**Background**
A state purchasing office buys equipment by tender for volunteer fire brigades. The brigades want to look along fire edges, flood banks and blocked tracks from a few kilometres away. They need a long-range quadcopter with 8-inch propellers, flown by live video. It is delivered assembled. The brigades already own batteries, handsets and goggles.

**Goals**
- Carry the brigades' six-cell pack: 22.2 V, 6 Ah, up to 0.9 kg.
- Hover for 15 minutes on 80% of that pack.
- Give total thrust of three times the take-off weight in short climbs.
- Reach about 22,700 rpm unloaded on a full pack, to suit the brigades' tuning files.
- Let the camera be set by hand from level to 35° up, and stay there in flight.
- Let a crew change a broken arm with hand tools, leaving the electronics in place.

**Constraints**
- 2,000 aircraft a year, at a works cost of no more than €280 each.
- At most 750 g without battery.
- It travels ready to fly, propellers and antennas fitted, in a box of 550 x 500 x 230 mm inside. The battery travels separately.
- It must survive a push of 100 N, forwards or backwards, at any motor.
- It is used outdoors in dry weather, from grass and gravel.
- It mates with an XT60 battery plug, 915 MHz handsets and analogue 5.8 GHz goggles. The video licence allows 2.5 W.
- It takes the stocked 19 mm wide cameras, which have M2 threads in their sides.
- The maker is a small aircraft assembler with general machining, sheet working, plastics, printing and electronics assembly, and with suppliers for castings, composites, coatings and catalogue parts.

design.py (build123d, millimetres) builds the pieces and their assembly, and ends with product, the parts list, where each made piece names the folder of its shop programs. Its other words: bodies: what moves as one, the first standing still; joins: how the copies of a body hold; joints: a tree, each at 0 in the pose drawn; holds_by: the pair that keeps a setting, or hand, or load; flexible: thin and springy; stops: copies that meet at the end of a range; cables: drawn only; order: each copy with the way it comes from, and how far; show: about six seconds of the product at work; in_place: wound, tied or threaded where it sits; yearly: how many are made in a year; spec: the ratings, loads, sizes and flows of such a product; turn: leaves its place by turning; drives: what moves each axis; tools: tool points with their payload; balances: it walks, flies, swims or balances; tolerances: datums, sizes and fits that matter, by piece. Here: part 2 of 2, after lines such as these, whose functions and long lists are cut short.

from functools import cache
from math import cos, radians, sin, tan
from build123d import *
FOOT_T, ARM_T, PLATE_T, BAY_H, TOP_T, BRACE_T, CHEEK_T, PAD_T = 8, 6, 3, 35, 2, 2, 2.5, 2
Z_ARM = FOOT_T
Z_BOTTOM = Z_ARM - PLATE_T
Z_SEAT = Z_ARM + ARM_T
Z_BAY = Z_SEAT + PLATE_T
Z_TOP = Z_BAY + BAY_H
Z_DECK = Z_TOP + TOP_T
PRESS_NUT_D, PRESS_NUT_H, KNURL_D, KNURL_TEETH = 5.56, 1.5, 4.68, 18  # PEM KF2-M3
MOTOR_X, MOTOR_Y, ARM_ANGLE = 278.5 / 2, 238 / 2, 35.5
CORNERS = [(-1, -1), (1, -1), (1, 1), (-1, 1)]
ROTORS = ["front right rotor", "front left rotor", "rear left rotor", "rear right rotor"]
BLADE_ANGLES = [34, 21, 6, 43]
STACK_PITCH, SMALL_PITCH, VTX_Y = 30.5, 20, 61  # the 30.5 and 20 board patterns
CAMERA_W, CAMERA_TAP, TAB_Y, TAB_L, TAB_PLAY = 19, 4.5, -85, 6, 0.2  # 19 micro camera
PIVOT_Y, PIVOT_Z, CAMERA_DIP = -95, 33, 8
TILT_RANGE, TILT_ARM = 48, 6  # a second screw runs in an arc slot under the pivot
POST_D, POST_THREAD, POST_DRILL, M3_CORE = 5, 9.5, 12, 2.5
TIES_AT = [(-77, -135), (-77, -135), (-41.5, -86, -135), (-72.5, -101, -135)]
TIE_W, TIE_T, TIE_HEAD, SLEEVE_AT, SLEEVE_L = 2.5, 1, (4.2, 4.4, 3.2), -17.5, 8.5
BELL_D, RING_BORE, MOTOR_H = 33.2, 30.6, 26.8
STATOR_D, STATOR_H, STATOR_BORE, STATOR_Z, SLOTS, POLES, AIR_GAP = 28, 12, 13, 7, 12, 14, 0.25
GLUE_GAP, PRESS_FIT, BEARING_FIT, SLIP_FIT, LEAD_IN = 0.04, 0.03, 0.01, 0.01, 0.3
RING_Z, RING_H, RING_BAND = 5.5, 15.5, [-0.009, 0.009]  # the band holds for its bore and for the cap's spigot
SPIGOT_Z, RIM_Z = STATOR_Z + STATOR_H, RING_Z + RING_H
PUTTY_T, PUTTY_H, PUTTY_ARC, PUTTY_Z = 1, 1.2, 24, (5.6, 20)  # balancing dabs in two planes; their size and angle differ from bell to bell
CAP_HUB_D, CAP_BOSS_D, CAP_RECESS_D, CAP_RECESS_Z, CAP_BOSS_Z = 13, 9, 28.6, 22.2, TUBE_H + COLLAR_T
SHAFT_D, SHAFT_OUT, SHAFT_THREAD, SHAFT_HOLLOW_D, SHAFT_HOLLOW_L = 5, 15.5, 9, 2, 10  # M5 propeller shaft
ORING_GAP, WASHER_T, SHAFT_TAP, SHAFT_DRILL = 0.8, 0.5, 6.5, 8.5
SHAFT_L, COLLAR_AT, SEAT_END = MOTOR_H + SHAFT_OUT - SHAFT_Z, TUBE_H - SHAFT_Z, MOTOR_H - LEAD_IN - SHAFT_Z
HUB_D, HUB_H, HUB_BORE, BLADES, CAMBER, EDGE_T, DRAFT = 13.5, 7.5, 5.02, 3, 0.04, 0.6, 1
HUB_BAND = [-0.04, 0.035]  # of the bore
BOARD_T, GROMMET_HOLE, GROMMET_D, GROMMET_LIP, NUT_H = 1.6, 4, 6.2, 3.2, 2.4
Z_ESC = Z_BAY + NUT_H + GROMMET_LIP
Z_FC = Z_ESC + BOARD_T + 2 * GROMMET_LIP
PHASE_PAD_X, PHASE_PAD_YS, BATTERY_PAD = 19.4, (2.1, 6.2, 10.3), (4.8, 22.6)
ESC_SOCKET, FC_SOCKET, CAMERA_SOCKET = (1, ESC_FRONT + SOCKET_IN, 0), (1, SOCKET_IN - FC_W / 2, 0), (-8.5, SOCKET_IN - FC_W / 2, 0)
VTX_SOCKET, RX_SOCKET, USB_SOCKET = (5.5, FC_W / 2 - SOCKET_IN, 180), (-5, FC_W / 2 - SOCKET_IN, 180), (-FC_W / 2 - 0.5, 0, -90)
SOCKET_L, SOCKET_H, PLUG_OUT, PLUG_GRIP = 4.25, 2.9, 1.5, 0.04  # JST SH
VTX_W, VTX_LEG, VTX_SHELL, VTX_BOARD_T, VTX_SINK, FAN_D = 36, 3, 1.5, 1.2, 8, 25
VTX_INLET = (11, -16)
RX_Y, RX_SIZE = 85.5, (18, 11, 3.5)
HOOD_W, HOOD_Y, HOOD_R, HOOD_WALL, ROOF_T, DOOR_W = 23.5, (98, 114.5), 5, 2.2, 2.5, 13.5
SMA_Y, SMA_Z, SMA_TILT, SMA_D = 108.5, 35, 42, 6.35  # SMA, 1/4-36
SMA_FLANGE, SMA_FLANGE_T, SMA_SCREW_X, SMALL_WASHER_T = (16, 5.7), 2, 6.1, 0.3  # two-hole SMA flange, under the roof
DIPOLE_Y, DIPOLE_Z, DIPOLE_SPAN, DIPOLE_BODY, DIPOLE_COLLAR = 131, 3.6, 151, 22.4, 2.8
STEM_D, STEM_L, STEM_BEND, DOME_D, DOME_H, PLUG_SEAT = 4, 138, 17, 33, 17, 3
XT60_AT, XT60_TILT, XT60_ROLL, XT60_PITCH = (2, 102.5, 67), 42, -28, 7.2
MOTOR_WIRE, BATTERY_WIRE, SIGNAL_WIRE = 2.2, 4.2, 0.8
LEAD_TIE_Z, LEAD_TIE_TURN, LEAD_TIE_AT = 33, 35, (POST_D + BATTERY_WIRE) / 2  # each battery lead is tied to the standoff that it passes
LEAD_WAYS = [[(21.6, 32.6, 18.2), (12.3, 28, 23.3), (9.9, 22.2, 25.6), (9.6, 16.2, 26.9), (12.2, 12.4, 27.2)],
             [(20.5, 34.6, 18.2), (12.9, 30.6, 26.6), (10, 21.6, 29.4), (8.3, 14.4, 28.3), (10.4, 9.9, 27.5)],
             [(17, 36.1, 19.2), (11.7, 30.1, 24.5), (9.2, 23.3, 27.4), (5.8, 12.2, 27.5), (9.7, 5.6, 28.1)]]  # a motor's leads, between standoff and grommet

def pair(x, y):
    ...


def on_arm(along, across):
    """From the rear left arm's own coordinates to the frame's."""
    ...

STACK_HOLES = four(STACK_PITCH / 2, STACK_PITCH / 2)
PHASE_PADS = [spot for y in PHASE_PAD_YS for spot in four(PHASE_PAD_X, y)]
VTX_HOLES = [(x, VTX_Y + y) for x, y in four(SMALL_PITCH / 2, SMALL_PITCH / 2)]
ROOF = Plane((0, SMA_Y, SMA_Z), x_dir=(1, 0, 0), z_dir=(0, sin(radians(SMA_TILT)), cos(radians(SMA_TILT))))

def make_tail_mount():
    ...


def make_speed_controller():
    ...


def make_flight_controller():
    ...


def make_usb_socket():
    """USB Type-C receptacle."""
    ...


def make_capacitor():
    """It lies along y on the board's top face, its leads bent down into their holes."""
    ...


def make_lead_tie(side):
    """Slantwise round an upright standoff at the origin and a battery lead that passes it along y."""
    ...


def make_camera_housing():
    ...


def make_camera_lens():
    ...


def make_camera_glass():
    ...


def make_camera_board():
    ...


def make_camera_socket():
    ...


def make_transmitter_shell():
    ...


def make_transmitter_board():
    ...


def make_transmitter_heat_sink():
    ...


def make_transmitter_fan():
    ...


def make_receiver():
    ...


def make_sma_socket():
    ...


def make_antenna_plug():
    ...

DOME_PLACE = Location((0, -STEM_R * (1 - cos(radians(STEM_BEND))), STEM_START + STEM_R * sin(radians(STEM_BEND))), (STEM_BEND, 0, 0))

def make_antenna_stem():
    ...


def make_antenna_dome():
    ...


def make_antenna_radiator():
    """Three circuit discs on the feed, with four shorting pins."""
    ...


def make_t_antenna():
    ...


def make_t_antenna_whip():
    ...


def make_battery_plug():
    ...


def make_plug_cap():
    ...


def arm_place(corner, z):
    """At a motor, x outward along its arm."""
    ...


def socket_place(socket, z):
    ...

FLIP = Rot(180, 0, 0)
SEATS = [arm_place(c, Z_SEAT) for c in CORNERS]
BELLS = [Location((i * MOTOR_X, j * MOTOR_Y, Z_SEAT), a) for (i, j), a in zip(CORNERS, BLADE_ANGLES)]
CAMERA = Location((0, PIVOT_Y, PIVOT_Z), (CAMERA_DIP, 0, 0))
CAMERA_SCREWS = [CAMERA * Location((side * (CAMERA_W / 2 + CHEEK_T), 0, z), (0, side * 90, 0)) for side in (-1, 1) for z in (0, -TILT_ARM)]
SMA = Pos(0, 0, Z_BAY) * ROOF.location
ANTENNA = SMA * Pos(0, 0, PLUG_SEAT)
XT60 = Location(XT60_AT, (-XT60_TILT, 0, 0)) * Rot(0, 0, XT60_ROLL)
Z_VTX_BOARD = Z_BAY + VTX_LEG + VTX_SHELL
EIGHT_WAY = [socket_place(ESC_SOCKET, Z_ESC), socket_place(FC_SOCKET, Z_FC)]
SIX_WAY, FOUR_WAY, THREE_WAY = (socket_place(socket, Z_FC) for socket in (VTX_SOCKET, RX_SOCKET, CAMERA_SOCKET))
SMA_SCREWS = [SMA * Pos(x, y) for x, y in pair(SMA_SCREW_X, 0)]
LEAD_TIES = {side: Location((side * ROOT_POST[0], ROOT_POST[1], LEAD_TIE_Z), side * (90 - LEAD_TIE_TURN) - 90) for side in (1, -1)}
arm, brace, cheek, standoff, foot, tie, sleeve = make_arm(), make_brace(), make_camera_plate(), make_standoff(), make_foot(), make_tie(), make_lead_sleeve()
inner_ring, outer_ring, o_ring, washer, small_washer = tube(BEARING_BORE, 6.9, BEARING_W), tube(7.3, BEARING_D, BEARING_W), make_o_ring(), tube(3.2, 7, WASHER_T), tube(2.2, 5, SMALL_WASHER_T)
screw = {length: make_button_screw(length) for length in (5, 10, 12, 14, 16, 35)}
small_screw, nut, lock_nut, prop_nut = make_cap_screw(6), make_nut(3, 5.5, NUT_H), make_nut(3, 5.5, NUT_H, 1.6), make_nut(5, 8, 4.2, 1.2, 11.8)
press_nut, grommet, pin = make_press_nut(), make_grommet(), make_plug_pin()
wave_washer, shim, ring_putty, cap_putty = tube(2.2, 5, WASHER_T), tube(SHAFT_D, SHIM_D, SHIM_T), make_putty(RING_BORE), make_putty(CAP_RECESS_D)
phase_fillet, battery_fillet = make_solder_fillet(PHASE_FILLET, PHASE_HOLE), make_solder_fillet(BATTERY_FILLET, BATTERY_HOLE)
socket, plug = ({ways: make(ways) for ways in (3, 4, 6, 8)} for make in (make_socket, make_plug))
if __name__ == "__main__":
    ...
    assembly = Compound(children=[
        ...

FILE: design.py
        *[bell * Pos(0, 0, MOTOR_H + HUB_H) * prop_nut for bell in BELLS],  # Propeller lock nut
        *[seat * Pos(SLEEVE_AT, 0) * sleeve for seat in SEATS],  # Lead sleeve
        *[arm_place(c, Z_ARM) * Pos(along, 0) * tie for c, spots in zip(CORNERS, TIES_AT) for along in spots],  # Cable tie
        LEAD_TIES[1] * make_lead_tie(1),  # Plus lead tie-1
        LEAD_TIES[-1] * make_lead_tie(-1),  # Minus lead tie-1
        *[Location((x, y, Z_BOTTOM)) * FLIP * screw[35] for x, y in STACK_HOLES],  # Stack screw
        *[Location((x, y, Z_BAY)) * nut for x, y in STACK_HOLES],  # Stack nut
        *[Location((x, y, z)) * grommet for z in (Z_ESC, Z_FC) for x, y in STACK_HOLES],  # Grommet
        *[Location((x, y, Z_FC + BOARD_T + GROMMET_LIP)) * lock_nut for x, y in STACK_HOLES],  # Stack lock nut
        Location((0, 0, Z_ESC)) * make_speed_controller(),  # Speed controller-1
        Location((0, 0, Z_FC)) * make_flight_controller(),  # Flight controller-1
        Location((0, 0, Z_ESC + BOARD_T)) * make_capacitor(),  # Capacitor-1
        *[Location((x, y, Z_ESC + BOARD_T)) * phase_fillet for x, y in PHASE_PADS],  # Motor lead solder
        *[Location((x, y, Z_ESC + BOARD_T)) * battery_fillet for x, y in pair(*BATTERY_PAD)],  # Battery lead solder
        socket_place(USB_SOCKET, Z_FC) * make_usb_socket(),  # USB socket-1
        *[place * socket[8] for place in EIGHT_WAY],  # Harness socket
        *[place * plug[8] for place in EIGHT_WAY],  # Harness plug
        SIX_WAY * socket[6],  # Transmitter socket-1
        SIX_WAY * plug[6],  # Transmitter plug-1
        FOUR_WAY * socket[4],  # Radio socket-1
        FOUR_WAY * plug[4],  # Radio plug-1
        THREE_WAY * socket[3],  # Video socket-1
        THREE_WAY * plug[3],  # Video plug-1
        CAMERA * make_camera_housing(),  # Camera housing-1
        CAMERA * Rot(90, 0, 0) * make_camera_lens(),  # Camera lens-1
        CAMERA * Rot(90, 0, 0) * make_camera_glass(),  # Camera glass-1
        CAMERA * make_camera_board(),  # Camera board-1
        CAMERA * make_camera_socket(),  # Camera connector-1
        *[place * wave_washer for place in CAMERA_SCREWS],  # Camera washer
        *[place * Pos(0, 0, WASHER_T) * small_screw for place in CAMERA_SCREWS],  # Camera screw
        Location((0, VTX_Y, Z_BAY)) * make_transmitter_shell(),  # Transmitter shell-1
        Location((0, VTX_Y, Z_VTX_BOARD)) * make_transmitter_board(),  # Transmitter board-1
        Location((0, VTX_Y, Z_VTX_BOARD + VTX_BOARD_T)) * make_transmitter_heat_sink(),  # Transmitter heat sink-1
        Location((0, VTX_Y, Z_VTX_BOARD + VTX_BOARD_T + 1.5)) * make_transmitter_fan(),  # Transmitter fan-1
        *[Location((x, y, Z_SEAT)) * FLIP * small_screw for x, y in VTX_HOLES],  # Transmitter screw with thread lock
        Location((0, RX_Y, Z_BAY)) * make_receiver(),  # Receiver-1
        Location((0, 0, Z_BAY)) * make_tail_mount(),  # Tail mount-1
        SMA * make_sma_socket(),  # SMA socket-1
        *[place * small_washer for place in SMA_SCREWS],  # Flange washer
        *[place * Pos(0, 0, SMALL_WASHER_T) * small_screw for place in SMA_SCREWS],  # Flange screw with thread lock
        ANTENNA * make_antenna_plug(),  # Antenna plug-1
        ANTENNA * make_antenna_stem(),  # Antenna stem-1
        ANTENNA * DOME_PLACE * make_antenna_dome(),  # Antenna dome-1
        ANTENNA * DOME_PLACE * make_antenna_radiator(),  # Antenna radiator-1
        Location((0, DIPOLE_Y, Z_BAY + DIPOLE_Z), (0, 90, 0)) * make_t_antenna(),  # T antenna-1
        *[Location((0, DIPOLE_Y, Z_BAY + DIPOLE_Z), (0, turn, 0)) * make_t_antenna_whip() for turn in (90, -90)],  # T antenna whip
        XT60 * make_plug_cap(),  # Battery plug cap-1
        XT60 * Pos(0, 0, 9) * make_battery_plug(),  # Battery plug-1
        *[XT60 * Pos(x, y, 17) * pin for x, y in pair(XT60_PITCH / 2, 0)],  # Battery plug pin
    ])


# ---- Product ----
def copies(name, first, last=None):
    return [f"{name}-{k}" for k in range(first, (last or first) + 1)]


def at(place, *point):
    return tuple((place * Pos(*point)).position)


def cable(d, finish, points, last="frame", headings=()):
    """A cable through points; it heads from each point's neighbour to the other, or at its first points as given."""
    spots = [Vector(p) for p in points]
    ways = [((spots[min(k + 1, len(spots) - 1)] - p).normalized() if k + 1 < len(spots) else Vector()) + ((p - spots[k - 1]).normalized() if k else Vector()) for k, p in enumerate(spots)]
    ways[:len(headings)] = map(Vector, headings)
    return {"d": d, "finish": finish, "through": [[last if k + 2 >= len(spots) else "frame", [round(v, 2) for v in p], [round(v, 3) for v in w.normalized()]] for k, (p, w) in enumerate(zip(spots, ways))]}


def motor_lead(corner, k):
    """k = 0 is the lead nearest the press nut; it takes the end pad."""
    across, lying = (k - 1) * MOTOR_WIRE, Z_SEAT + MOTOR_WIRE / 2
    arm = [(-10.5, Z_SEAT + 3.9), (-15, Z_SEAT + 2.4), (SLEEVE_AT - 1, Z_SEAT + 2), (SLEEVE_AT - SLEEVE_L, Z_SEAT + 2), *[(along, lying) for along in (-36, -40, -128, -133, -137)]]
    points = [(*on_arm(along, across), z) for along, z in arm] + LEAD_WAYS[k] + [(PHASE_PAD_X - 1, PHASE_PAD_YS[2 - k], Z_ESC + BOARD_T + 2.1)]
    return cable(MOTOR_WIRE, "black rubber", [(corner[0] * x, corner[1] * y, z) for x, y, z in points])


def battery_lead(side, finish):
    way = [(*BATTERY_PAD, Z_ESC + BOARD_T + BATTERY_WIRE / 2), at(LEAD_TIES[1], LEAD_TIE_AT, 0, 0), (22, 57, 35), (15.5, 77, 37.5), (6, 88, 42.5), (2.3, 95.2, Z_TOP + 1)]
    headings = [(side, 0.9, 1.9), (side * sin(radians(LEAD_TIE_TURN)), cos(radians(LEAD_TIE_TURN)), 0)]
    return cable(BATTERY_WIRE, finish, [(side * x, y, z) for x, y, z in way] + [at(XT60, side * XT60_PITCH / 2, 0, z) for z in (0, 9)], headings=headings)


def wires(place, colours, way, last="frame", hand=1):
    """Thin wires side by side, from a plug along a way."""
    runs = []
    for k, colour in enumerate(colours):
        x = k - (len(colours) - 1) / 2
        mouth, out = at(place, x, -PLUG_OUT, SOCKET_H / 2), Vector(at(place, 0, -1, 0)) - place.position
        runs.append(cable(SIGNAL_WIRE, colour + " plastic", [mouth] + [(p[0] + hand * x, *p[1:]) for p in way], last, [out]))
    return runs


CARBON = "#3f3d40 plastic"
SHEET = "carbon fibre epoxy sheet, 3K twill, plies at 0 and 90 degrees, 50 GPa"  # the stock to order; 20 N of thrust bends an arm 2.2, and its first mode is 49 Hz
LAMINATE = "phenolic laminate"
MOTOR_GREY = "#48474a"
SMA_WAY = [round(v, 4) for v in ROOF.z_dir]
XT60_WAY = [0, round(sin(radians(XT60_TILT)), 4), round(cos(radians(XT60_TILT)), 4)]
PROPS = ["Propeller CW-1", "Propeller CCW-1", "Propeller CW-2", "Propeller CCW-2"]
CAMERA_PARTS = ["Camera housing-1", "Camera lens-1", "Camera glass-1", "Camera board-1", "Camera connector-1"]
TRANSMITTER_PARTS = ["Transmitter shell-1", "Transmitter board-1", "Transmitter heat sink-1", "Transmitter fan-1"]
ANTENNA_PARTS = ["Antenna plug-1", "Antenna stem-1", "Antenna dome-1", "Antenna radiator-1"]
PLUG_PARTS = ["Battery plug-1", "Battery plug cap-1", *copies("Battery plug pin", 1, 2)]
STATOR = "wound stator 2812 of a brushless motor, 12 slots, 900 KV, 25 V 40 A, sensorless"
FPV_CAMERA = "FPV camera 19 mm, 1200 TVL, 5 V 0.5 W"
TRANSMITTER = "video transmitter 5.8 GHz 2.5 W with heat sink and fan, 7 to 36 V"
MUSHROOM = "mushroom antenna 5.8 GHz RHCP, SMA"
DIPOLE = "T dipole antenna 915 MHz"
XT60_PLUG = "XT60H male plug, 60 A"
SOLDER = "solder SAC305"
PUTTY = "epoxy balancing putty"
TIE = {"bought": "cable tie 2.5 x 100", "material": "PA6", "finish": "#38383a plastic", "grams": 0.15}
SOLDER_FILLETS = copies("Motor lead solder", 1, len(PHASE_PADS)) + copies("Battery lead solder", 1, 2)
ABOVE, BELOW = [0, 0, 1], [0, 0, -1]


def put(names, way=ABOVE, travel=45):
    return {"put": names, "from": way, "travel": travel}


def thread(male, d, pitch, start, end):
    return {"male": male, "d": d, "pitch": pitch, "from": list(start), "to": list(end)}


def motor_steps(n):
    outward = [round(v, 2) for v in Vector(2, 0).rotate(Axis.Z, BLADE_ANGLES[n - 1] + PUTTY_ARC / 2)]
    return [
        {"group": f"bell {n}", "steps": [{"put": [f"Bell cap-{n}"]}, put([f"Motor shaft-{n}"], BELOW), put([f"Rotor flux ring-{n}"], BELOW), put(copies("Rotor magnet", POLES * (n - 1) + 1, POLES * n), BELOW),
                                         # Once the glue has set, the bell is spun on a two-plane balancing machine and puttied to G6.3: 0.04 g mm in each plane
                                         put([f"Ring putty-{n}"], BELOW), {"put": [f"Cap putty-{n}"], "path": [outward, [0, 0, -45]]}]},
        {"group": f"motor {n}", "steps": [
            {"put": [f"Motor base-{n}"]}, put([f"Bearing outer ring-{2 * n - 1}", f"Bearing inner ring-{2 * n - 1}"], BELOW), put([f"Bearing outer ring-{2 * n}", f"Bearing inner ring-{2 * n}"]),
            put([f"Stator core-{n}", f"Stator winding-{n}"]), put([f"@bell {n}"]),
            # The shaft's end is gauged from the lower bearing, with the bell pushed home, and the shim is chosen to suit
            put([f"Preload shim-{n}"], BELOW), put([f"Preload O-ring-{n}"], BELOW), put([f"Shaft washer-{n}"], BELOW), put([f"Shaft screw with thread lock-{n}"], BELOW)]},
        put([f"@motor {n}"]), put(copies("Motor screw with thread lock", 4 * n - 3, 4 * n), BELOW)]


product = {
    "name": "8-inch FPV quadcopter",
    "yearly": 2000,
    "balances": True,
    "pieces": {
        "Arm": {"folder": "arm", "material": LAMINATE, "stock": SHEET, "finish": CARBON},
        "Brace": {"folder": "brace", "material": LAMINATE, "stock": SHEET, "finish": CARBON},
        "Bottom plate": {"folder": "bottom_plate", "material": LAMINATE, "stock": SHEET, "finish": CARBON},
        "Middle plate": {"folder": "middle_plate", "material": LAMINATE, "stock": SHEET, "finish": CARBON},
        "Top plate": {"folder": "top_plate", "material": LAMINATE, "stock": SHEET, "finish": "#565357 plastic"},
        "Camera plate": {"folder": "camera_plate", "material": LAMINATE, "stock": SHEET, "finish": CARBON},
        "Standoff": {"folder": "standoff", "material": "aluminium 6061-T6", "finish": "black anodised", "threads": [thread(False, 3, 0.5, (0, 0, z), (0, 0, abs(z - POST_THREAD))) for z in (0, BAY_H)]},
        "Foot": {"folder": "foot", "material": "foam", "finish": "#3a393b foam"},
        "Battery pad": {"folder": "battery_pad", "material": "rubber EPDM", "finish": "#3c3d41 rubber"},
        "Motor base": {"folder": "motor_base", "material": "aluminium 7075-T6", "finish": "black anodised"},
        "Bell cap": {"folder": "bell_cap", "material": "aluminium 7075-T6", "finish": MOTOR_GREY + " anodised"},
        "Rotor flux ring": {"folder": "flux_ring", "material": "mild steel S235", "finish": MOTOR_GREY + " paint"},
        "Motor shaft": {"folder": "motor_shaft", "material": "stainless steel 420", "finish": "stainless steel",
                        "threads": [thread(True, 5, 0.8, (0, 0, SHAFT_L), (0, 0, SHAFT_L - SHAFT_THREAD)), thread(False, 3, 0.5, (0, 0, 0), (0, 0, SHAFT_TAP))]},
        "Propeller CW": {"folder": "propeller_cw", "material": "PA6-GF30", "finish": "#4d4c50 plastic"},
        "Propeller CCW": {"folder": "propeller_ccw", "material": "PA6-GF30", "finish": "#4d4c50 plastic"},
        "Tail mount": {"folder": "tail_mount", "material": "TPU", "finish": "#38383a plastic"},
        "Speed controller": {"folder": "speed_controller", "material": "FR4", "finish": "black plastic"},
        "Flight controller": {"folder": "flight_controller", "material": "FR4", "finish": "black plastic"},
        "Stator core": {"bought": STATOR, "material": "electrical steel", "finish": "#2b2f2c paint", "grams": 25},
        "Stator winding": {"bought": STATOR, "material": "copper", "finish": "copper", "grams": 13.5},  # wire fills half of each slot
        "Rotor magnet": {"bought": "N52H arc magnet 12 x 4.6 x 1", "material": "neodymium", "finish": "nickel", "grams": 0.43},
        "Ring putty": {"bought": PUTTY, "material": "epoxy", "finish": "black plastic", "grams": 0.02},
        "Cap putty": {"bought": PUTTY, "material": "epoxy", "finish": "black plastic", "grams": 0.02},
        "Bearing outer ring": {"bought": "BEARING 685"},
        "Bearing inner ring": {"bought": "BEARING 685"},
        "Preload shim": {"bought": "shim washer 5 x 7, from a set of 0.15 to 0.7", "material": "stainless steel", "finish": "stainless steel", "grams": 0.04},
        "Preload O-ring": {"bought": "ORING 5x1"},
        "Shaft washer": {"bought": "ISO7089 M3"},
        "Shaft screw with thread lock": {"bought": "ISO7380 M3x5"},
        "Motor screw with thread lock": {"bought": "ISO7380 M3x10", "finish": "blackened steel"},
        "Standoff screw with thread lock": {"bought": "ISO7380 M3x10", "finish": "blackened steel"},
        "Top plate screw with thread lock": {"bought": "ISO7380 M3x10", "finish": "blackened steel"},
        "Brace screw with thread lock": {"bought": "ISO7380 M3x12", "finish": "blackened steel"},
        "Root screw with thread lock": {"bought": "ISO7380 M3x14", "finish": "blackened steel"},
        "Arm screw with thread lock": {"bought": "ISO7380 M3x16", "finish": "blackened steel"},
        "Stack screw": {"bought": "ISO7380 M3x35", "finish": "blackened steel"},
        "Camera screw": {"bought": "ISO4762 M2x6", "finish": "blackened steel"},
        "Transmitter screw with thread lock": {"bought": "ISO4762 M2x6", "finish": "blackened steel"},
        "Flange screw with thread lock": {"bought": "ISO4762 M2x6", "finish": "blackened steel"},
        "Camera washer": {"bought": "DIN137 M2", "finish": "blackened steel"},
        "Flange washer": {"bought": "ISO7089 M2", "finish": "blackened steel"},
        "Press nut": {"bought": "knurled broaching nut PEM KF2-M3, for laminate", "material": "steel", "finish": "zinc steel", "grams": 0.3,
                      "threads": [thread(False, 3, 0.5, (0, 0, -PRESS_NUT_H), (0, 0, PRESS_NUT_H))]},
        "Stack nut": {"bought": "ISO4032 M3"},
        "Stack lock nut": {"bought": "ISO10511 M3"},
        "Brace nut": {"bought": "ISO4032 M3", "finish": "blackened steel"},
        "Propeller lock nut": {"bought": "low M5 flange nut with nylon insert", "material": "steel", "finish": "blackened steel", "grams": 1.5, "threads": [thread(False, 5, 0.8, (0, 0, 0), (0, 0, 5.4))]},
        "Grommet": {"bought": "silicone damping grommet M3, for a 4 mm hole", "material": "silicone", "finish": "black rubber", "grams": 0.15},
        "Cable tie": TIE,
        "Plus lead tie": TIE,
        "Minus lead tie": TIE,
        "Battery strap": {"bought": "hook-and-loop strap 20 x 300", "material": "PA6", "finish": "#38383a plastic", "grams": 9, "flexible": True},
        "Lead sleeve": {"bought": "heat-shrink sleeve 6 mm", "material": "rubber", "finish": "#48474a rubber", "grams": 0.1},
        "Capacitor": {"bought": "hybrid polymer capacitor 680 uF 35 V, 10 x 16.5, 8 mOhm, 6 A ripple", "material": "aluminium", "finish": "black plastic", "grams": 2.3},
        "Motor lead solder": {"bought": SOLDER, "material": "tin", "finish": "nickel", "grams": 0.13},
        "Battery lead solder": {"bought": SOLDER, "material": "tin", "finish": "nickel", "grams": 0.55},
        "USB socket": {"bought": "USB Type-C receptacle, 16 pins", "material": "stainless steel", "finish": "stainless steel", "grams": 0.8},
        "Harness socket": {"bought": "JST SH socket SM08B-SRSS-TB", "material": "PA6", "finish": "white plastic", "grams": 0.2},
        "Harness plug": {"bought": "JST SH plug SHR-08V", "material": "PA6", "finish": "white plastic", "grams": 0.1},
        "Transmitter socket": {"bought": "JST SH socket SM06B-SRSS-TB", "material": "PA6", "finish": "white plastic", "grams": 0.15},
        "Transmitter plug": {"bought": "JST SH plug SHR-06V", "material": "PA6", "finish": "white plastic", "grams": 0.1},
        "Radio socket": {"bought": "JST SH socket SM04B-SRSS-TB", "material": "PA6", "finish": "white plastic", "grams": 0.1},
        "Radio plug": {"bought": "JST SH plug SHR-04V", "material": "PA6", "finish": "white plastic", "grams": 0.1},
        "Video socket": {"bought": "JST SH socket SM03B-SRSS-TB", "material": "PA6", "finish": "white plastic", "grams": 0.1},
        "Video plug": {"bought": "JST SH plug SHR-03V", "material": "PA6", "finish": "white plastic", "grams": 0.1},
        "Camera housing": {"bought": FPV_CAMERA, "material": "ABS", "finish": "black plastic", "grams": 1.8,  # its threads are brass inserts
                           "threads": [thread(False, 2, 0.4, (side * CAMERA_W / 2, 0, z), (side * (CAMERA_W / 2 - CAMERA_TAP), 0, z)) for side in (1, -1) for z in (0, -TILT_ARM)]},
        "Camera lens": {"bought": FPV_CAMERA, "material": "aluminium", "finish": "#38383c plastic", "grams": 2},
        "Camera glass": {"bought": FPV_CAMERA, "material": "glass", "finish": "#202028 plastic", "grams": 0.02},
        "Camera board": {"bought": FPV_CAMERA, "material": "FR4", "finish": "#34342e plastic", "grams": 1.2},
        "Camera connector": {"bought": FPV_CAMERA, "material": "PA6", "finish": "white plastic", "grams": 0.3},
        "Transmitter shell": {"bought": TRANSMITTER, "material": "aluminium", "finish": "#232325 paint", "grams": 5.5,
                              "threads": [thread(False, 2, 0.4, (x, y - VTX_Y, 0), (x, y - VTX_Y, VTX_LEG + VTX_SHELL)) for x, y in VTX_HOLES]},
        "Transmitter board": {"bought": TRANSMITTER, "material": "FR4", "finish": "#34342e plastic", "grams": 4.5},
        "Transmitter heat sink": {"bought": TRANSMITTER, "material": "aluminium", "finish": "#232325 paint", "grams": 8},
        "Transmitter fan": {"bought": TRANSMITTER, "material": "PBT", "finish": "#3a3a3d plastic", "grams": 2},
        "Receiver": {"bought": "control receiver 915 MHz, 5 V, in a sleeve", "material": "FR4", "finish": "light grey plastic", "grams": 1},
        "T antenna": {"bought": DIPOLE, "material": "PVC", "finish": "#3c3c3e plastic", "grams": 1.8},
        "T antenna whip": {"bought": DIPOLE, "material": "PVC", "finish": "#3c3c3e plastic", "grams": 0.6, "flexible": True},
        "SMA socket": {"bought": "SMA two-hole flange socket on an MMCX lead", "material": "brass", "finish": "gold", "grams": 3.5,
                       "threads": [thread(True, SMA_D, 0.706, (0, 0, 8), (0, 0, 0)), *[thread(False, 2, 0.4, (x, y, -ROOF_T), (x, y, -ROOF_T - SMA_FLANGE_T)) for x, y in pair(SMA_SCREW_X, 0)]]},
        "Antenna plug": {"bought": MUSHROOM, "material": "brass", "finish": "gold", "grams": 2.4, "threads": [thread(False, SMA_D, 0.706, (0, 0, 0), (0, 0, 8 - PLUG_SEAT))]},
        "Antenna stem": {"bought": MUSHROOM, "material": "copper", "finish": "#444446 plastic", "grams": 6.5},
        "Antenna dome": {"bought": MUSHROOM, "material": "PC", "finish": "#525054 plastic", "grams": 3.3},
        "Antenna radiator": {"bought": MUSHROOM, "material": "FR4", "finish": "copper", "grams": 3},
        "Battery plug": {"bought": XT60_PLUG, "material": "PA6", "finish": "#48484a plastic", "grams": 1.5},
        "Battery plug cap": {"bought": XT60_PLUG, "material": "PA6", "finish": "#8a8a8c plastic", "grams": 0.8},
        "Battery plug pin": {"bought": XT60_PLUG, "material": "brass", "finish": "gold", "grams": 0.55},
    },
    "tolerances": {
        "Bell cap": {"datums": [[0, CAP_BOSS_D / 2, MOTOR_H], [(RING_BORE + PRESS_FIT) / 2, 0, RIM_Z - 1]],
                     "features": [{"at": [(RING_BORE + PRESS_FIT) / 2, 0, RIM_Z - 1], "size": RING_BAND, "ra": 0.8}, {"at": [0, 0, MOTOR_H - 2], "d": SHAFT_D, "size": "H7", "position": 0.02}]},
        "Rotor flux ring": {"features": [{"at": [RING_BORE / 2, 0, RIM_Z - 1], "size": RING_BAND, "ra": 0.8}]},
        **{name: {"datums": [[HUB_D / 2 - 1, 0, 0], [HUB_BORE / 2, 0, HUB_H / 2]], "features": [{"at": [HUB_BORE / 2, 0, HUB_H / 2], "size": HUB_BAND}]} for name in ("Propeller CW", "Propeller CCW")},
    },
    "bodies": {
        "frame": [],
        **{name: [f"Bell cap-{n}", f"Rotor flux ring-{n}", *copies("Rotor magnet", POLES * (n - 1) + 1, POLES * n), f"Motor shaft-{n}", *copies("Bearing inner ring", 2 * n - 1, 2 * n),
                  f"Ring putty-{n}", f"Cap putty-{n}", f"Preload shim-{n}", f"Preload O-ring-{n}", f"Shaft washer-{n}", f"Shaft screw with thread lock-{n}", PROPS[n - 1], f"Propeller lock nut-{n}"] for n, name in enumerate(ROTORS, 1)},
        "camera": CAMERA_PARTS + copies("Camera washer", 1, 4) + copies("Camera screw", 1, 4),
    },
    "joins": [
        *[[f"Press nut-{n}", "Middle plate-1", "press"] for n in range(1, 5)],
        *[[f"Foot-{n}", f"Arm-{n}", "glue"] for n in range(1, 5)],
        ["Battery pad-1", "Top plate-1", "glue"], ["Receiver-1", "Middle plate-1", "glue"],  # these and the feet are stuck on with adhesive tape
        *[[f"Stator core-{n}", f"Motor base-{n}", "glue"] for n in range(1, 5)],
        *[[f"Bearing outer ring-{k}", f"Motor base-{(k + 1) // 2}", "press"] for k in range(1, 9)],
        *[[f"Bearing inner ring-{2 * n}", f"Motor shaft-{n}", "press"] for n in range(1, 5)],
        *[[f"Motor shaft-{n}", f"Bell cap-{n}", "press"] for n in range(1, 5)],
        *[[f"Rotor flux ring-{n}", f"Bell cap-{n}", "press"] for n in range(1, 5)],
        *[[f"{dab} putty-{n}", f"{on}-{n}", "glue"] for dab, on in (("Ring", "Rotor flux ring"), ("Cap", "Bell cap")) for n in range(1, 5)],
        *[[f"Rotor magnet-{k + 1}", f"{on}-{k // POLES + 1}", "glue"] for on in ("Rotor flux ring", "Bell cap") for k in range(4 * POLES)],
        *[[f"Cable tie-{k}", f"Arm-{n}", "tie"] for k, n in enumerate((n for n, spots in enumerate(TIES_AT, 1) for _ in spots), 1)],
        ["Plus lead tie-1", "Standoff-3", "tie"], ["Minus lead tie-1", "Standoff-4", "tie"],
        ["Battery strap-1", "Top plate-1", "tie"],
        *[[whip, "Tail mount-1", "press"] for whip in copies("T antenna whip", 1, 2)],
        *[[name, "Speed controller-1", "solder"] for name in ("Capacitor-1", "Harness socket-1", *SOLDER_FILLETS)],
        ["Capacitor-1", "Speed controller-1", "glue"],  # silicone stakes the can to the board's tongue
        *[[name, "Flight controller-1", "solder"] for name in ("Harness socket-2", "Transmitter socket-1", "Radio socket-1", "Video socket-1", "USB socket-1")],
        *[[f"{kind} plug-{n}", f"{kind} socket-{n}", "press"] for kind, n in (("Harness", 1), ("Harness", 2), ("Transmitter", 1), ("Radio", 1), ("Video", 1))],  # friction locks, which pull apart by hand
    ],
    "joints": [
        *[{"name": name, "type": "hinge", "on": "frame", "moves": name, "at": [i * MOTOR_X, j * MOTOR_Y, Z_SEAT + STATOR_Z + STATOR_H / 2], "axis": [0, 0, 1]} for name, (i, j) in zip(ROTORS, CORNERS)],
        {"name": "camera tilt", "type": "hinge", "on": "frame", "moves": "camera", "at": [0, PIVOT_Y, PIVOT_Z], "axis": [-1, 0, 0], "range": [0, TILT_RANGE], "holds_by": ["Camera housing-1", "Camera plate-1"]},  # set with its four screws slack, then clamped
    ],
    "stops": [{"joint": "camera tilt", "at": end, "between": ["Camera screw-2", "Camera plate-1"]} for end in (0, TILT_RANGE)],
    # 900 rpm/V on 25.2 V; 0.0106 N m/A, 24 A lasting and 40 A at the peak, on each bridge
    "drives": [{"joint": name, "by": [f"Stator core-{n}", f"Rotor flux ring-{n}"], "rated": 0.25, "peak": 0.42, "speed": 136000} for n, name in enumerate(ROTORS, 1)],
    "tools": [{"on": "Battery pad-1", "at": [0, 0, Z_DECK + PAD_T], "payload_kg": 0.9}],  # the buyer's six-cell pack, strapped round the top plate

    # Battery rail: the buyer's 6S pack, 22.2 V (25.2 V full), through the XT60 plug and two 12 AWG leads to the speed controller. The plug is the only isolator; there is no fuse.
    #   It carries 14 A in a hover, and 70 A with all four motors at their rated torque (15,000 rpm, 73% duty). The four controllers read the pack's current and ease the throttle,
    #   to hold plug and leads to 120 A for 10 s and to a mean of 60 A over a minute; at 168 A their comparators shut the bridges without software. The board and its shunts bear 96 A lasting and 160 A at the peak.
    #   Ripple goes into a polymer capacitor and 18 ceramic ones, and a clamp holds the rail under 33 V. At the rated torque the board loses 18 W, and rises 60 K in the airflow of flight, which it needs. Above 100 C the controllers ease the throttle, but leave enough to hover.
    #   Each motor: its own three-phase bridge of 1.2 mOhm switches, by three 18 AWG leads; it has no brake, and three back-EMF comparators stand for an encoder.
    #   Flight controller: battery rail, 1 A, by the eight-way harness, with four motor commands, the current signal and telemetry.
    # 9 V 1.5 A, from a 3 A converter on the flight controller: video transmitter and its fan, 13 W, by six wires (two for 9 V, two for ground, video, control).
    # 5 V 1 A, from a converter on the flight controller: camera by three wires (5 V, ground, video), receiver by four (5 V, ground, two serial lines).
    # 3.3 V, from a regulator on each board: processors, gyro, current amplifier.
    # Stopping: the disarm command, or loss of the link, reaches the flight controller through the receiver and stops all four bridges.
    "cables": [
        *[motor_lead(corner, k) for corner in CORNERS for k in range(3)],
        battery_lead(1, "#e8382c rubber"), battery_lead(-1, "black rubber"),
        *wires(EIGHT_WAY[0], ["black", "red"] + ["white"] * 6, [(ESC_SOCKET[0], -29.5, 26.8), (ESC_SOCKET[0], -30.7, 29.7), (ESC_SOCKET[0], -29.5, 32.5), *[at(EIGHT_WAY[1], 0, -PLUG_OUT - d, SOCKET_H / 2) for d in (6, 0)]]),
        *wires(THREE_WAY, ["red", "black", "yellow"], [(-3.5, -34, 34), (-3, -56, 33), (2, -73, 37), at(CAMERA, 0, 11, 7), at(CAMERA, 0, 8.2, 7)], "camera"),
        *wires(SIX_WAY, ["red", "red", "black", "black", "yellow", "white"], [(2.5, 26, 35.5), (1, 34, 39.5), (5, 42, 39), *[(VTX_INLET[0], VTX_Y + VTX_INLET[1], Z_VTX_BOARD + VTX_BOARD_T + SOCKET_L + d) for d in (5, 0)]], hand=-1),
        *wires(FOUR_WAY, ["red", "black", "white", "white"], [(-6.5, 23.8, 36.2), (-12.5, 28, 41.5), (-16.5, 40, 41), (-17.5, 58, 37), (-12, 75, 33), (-6.5, 83, 26), (-6, RX_Y, Z_BAY + RX_SIZE[2])], hand=-1),
        cable(1.8, "black rubber", [(0, VTX_Y + VTX_W / 2, Z_VTX_BOARD + VTX_BOARD_T + 1.8), (0, 85, 25.5), (0, 92.5, 32.5), at(SMA, 0, 0, -ROOF_T - 9)]),
        cable(1.1, "black rubber", [(0, RX_Y + RX_SIZE[1] / 2, Z_BAY + 2), (0, 102, Z_BAY + 2.5), (0, 118, Z_BAY + DIPOLE_Z), (0, DIPOLE_Y - 3, Z_BAY + DIPOLE_Z)]),
    ],
    "order": [
        {"group": "middle plate", "steps": [{"put": ["Middle plate-1"]}, put(copies("Press nut", 1, 4))]},
        {"put": ["Bottom plate-1"]}, *[put([name]) for name in copies("Arm", 1, 4)], put(["@middle plate"]), put(copies("Root screw with thread lock", 1, 4), BELOW),
        put(copies("Standoff", 1, 8)), put(copies("Arm screw with thread lock", 1, 4) + copies("Standoff screw with thread lock", 1, 4), BELOW),
        put(copies("Brace", 1, 2), BELOW), put(copies("Brace screw with thread lock", 1, 8)), put(copies("Brace nut", 1, 8), BELOW), put(copies("Foot", 1, 4), BELOW),
        *[step for n in range(1, 5) for step in motor_steps(n)], put(copies("Lead sleeve", 1, 4)),
        put(TRANSMITTER_PARTS), put(copies("Transmitter screw with thread lock", 1, 4), BELOW), put(["Receiver-1"]),
        put(copies("Stack screw", 1, 4), BELOW), put(copies("Stack nut", 1, 4)),
        {"group": "speed controller", "steps": [{"put": ["Speed controller-1"]}, put(["Harness socket-1"]), put(["Capacitor-1"]), put(copies("Grommet", 1, 4)), put(["Harness plug-1"], [0, -1, 0], 10)]},
        put(["@speed controller"]), put(SOLDER_FILLETS),  # the solder is melted onto leads and pads
        {"put": ["Plus lead tie-1", "Minus lead tie-1"], "in_place": "tied"},
        {"group": "flight controller", "steps": [{"put": ["Flight controller-1"]}, put(["Harness socket-2", "Video socket-1", "USB socket-1", "Transmitter socket-1", "Radio socket-1"]), put(copies("Grommet", 5, 8))]},
        put(["@flight controller"]), put(copies("Stack lock nut", 1, 4)),
        *[{"put": names, "path": [[0, way * 4, 0], [0, 0, 30]]} for names, way in ((["Harness plug-2", "Video plug-1"], -1), (["Transmitter plug-1", "Radio plug-1"], 1))],
        {"group": "tail", "steps": [{"put": ["Tail mount-1"]}, {**put(["SMA socket-1"], [-v for v in SMA_WAY]), "turn": {"at": list(at(SMA, 0, 0, 0)), "axis": SMA_WAY, "angle": 90}},
                                    put(copies("Flange washer", 1, 2), SMA_WAY), put(copies("Flange screw with thread lock", 1, 2), SMA_WAY),
                                    put(["T antenna-1"]), {"put": copies("T antenna whip", 1, 2), "in_place": "threaded"}]},  # each whip is bent and drawn outward through its eye
        put(["@tail"]),
        {"group": "camera", "steps": [{"put": CAMERA_PARTS}, *[put(names, [side, 0, 0], 15) for n, side in ((1, -1), (2, 1))
                                                             for names in (copies("Camera plate", n), copies("Camera washer", 2 * n - 1, 2 * n), copies("Camera screw", 2 * n - 1, 2 * n))]]},
        put(["@camera"]), put(["Top plate-1"]), put(copies("Top plate screw with thread lock", 1, 8)), put(["Battery pad-1"]),
        {"put": ["Battery strap-1"], "in_place": "tied"},
        put(ANTENNA_PARTS, SMA_WAY), put(PLUG_PARTS, XT60_WAY),  # the plug is on its leads from the start, and is only now bent into place
        {"put": copies("Cable tie", 1, sum(map(len, TIES_AT))), "in_place": "tied"},
        # Each propeller is tried on a balancer, and its heavy blade scraped to 0.1 g mm
        put(PROPS), put(copies("Propeller lock nut", 1, 4)),
    ],
    "show": [
        {"move": {"camera tilt": 33}, "seconds": 1},
        *[{"move": {name: 360 * turns * -i * j for name, (i, j), turns in zip(ROTORS, CORNERS, row)}, "seconds": 1.5, "steady": True} for row in ((1, 1, 1, 1), (4, 4, 4, 4), (7, 7, 8, 8))],
        {"move": {"camera tilt": 0}, "seconds": 0.5},
    ],
    "spec": {"grams": 648, "volts": 22.2, "use": "outdoor", "rpm": 22700},
}
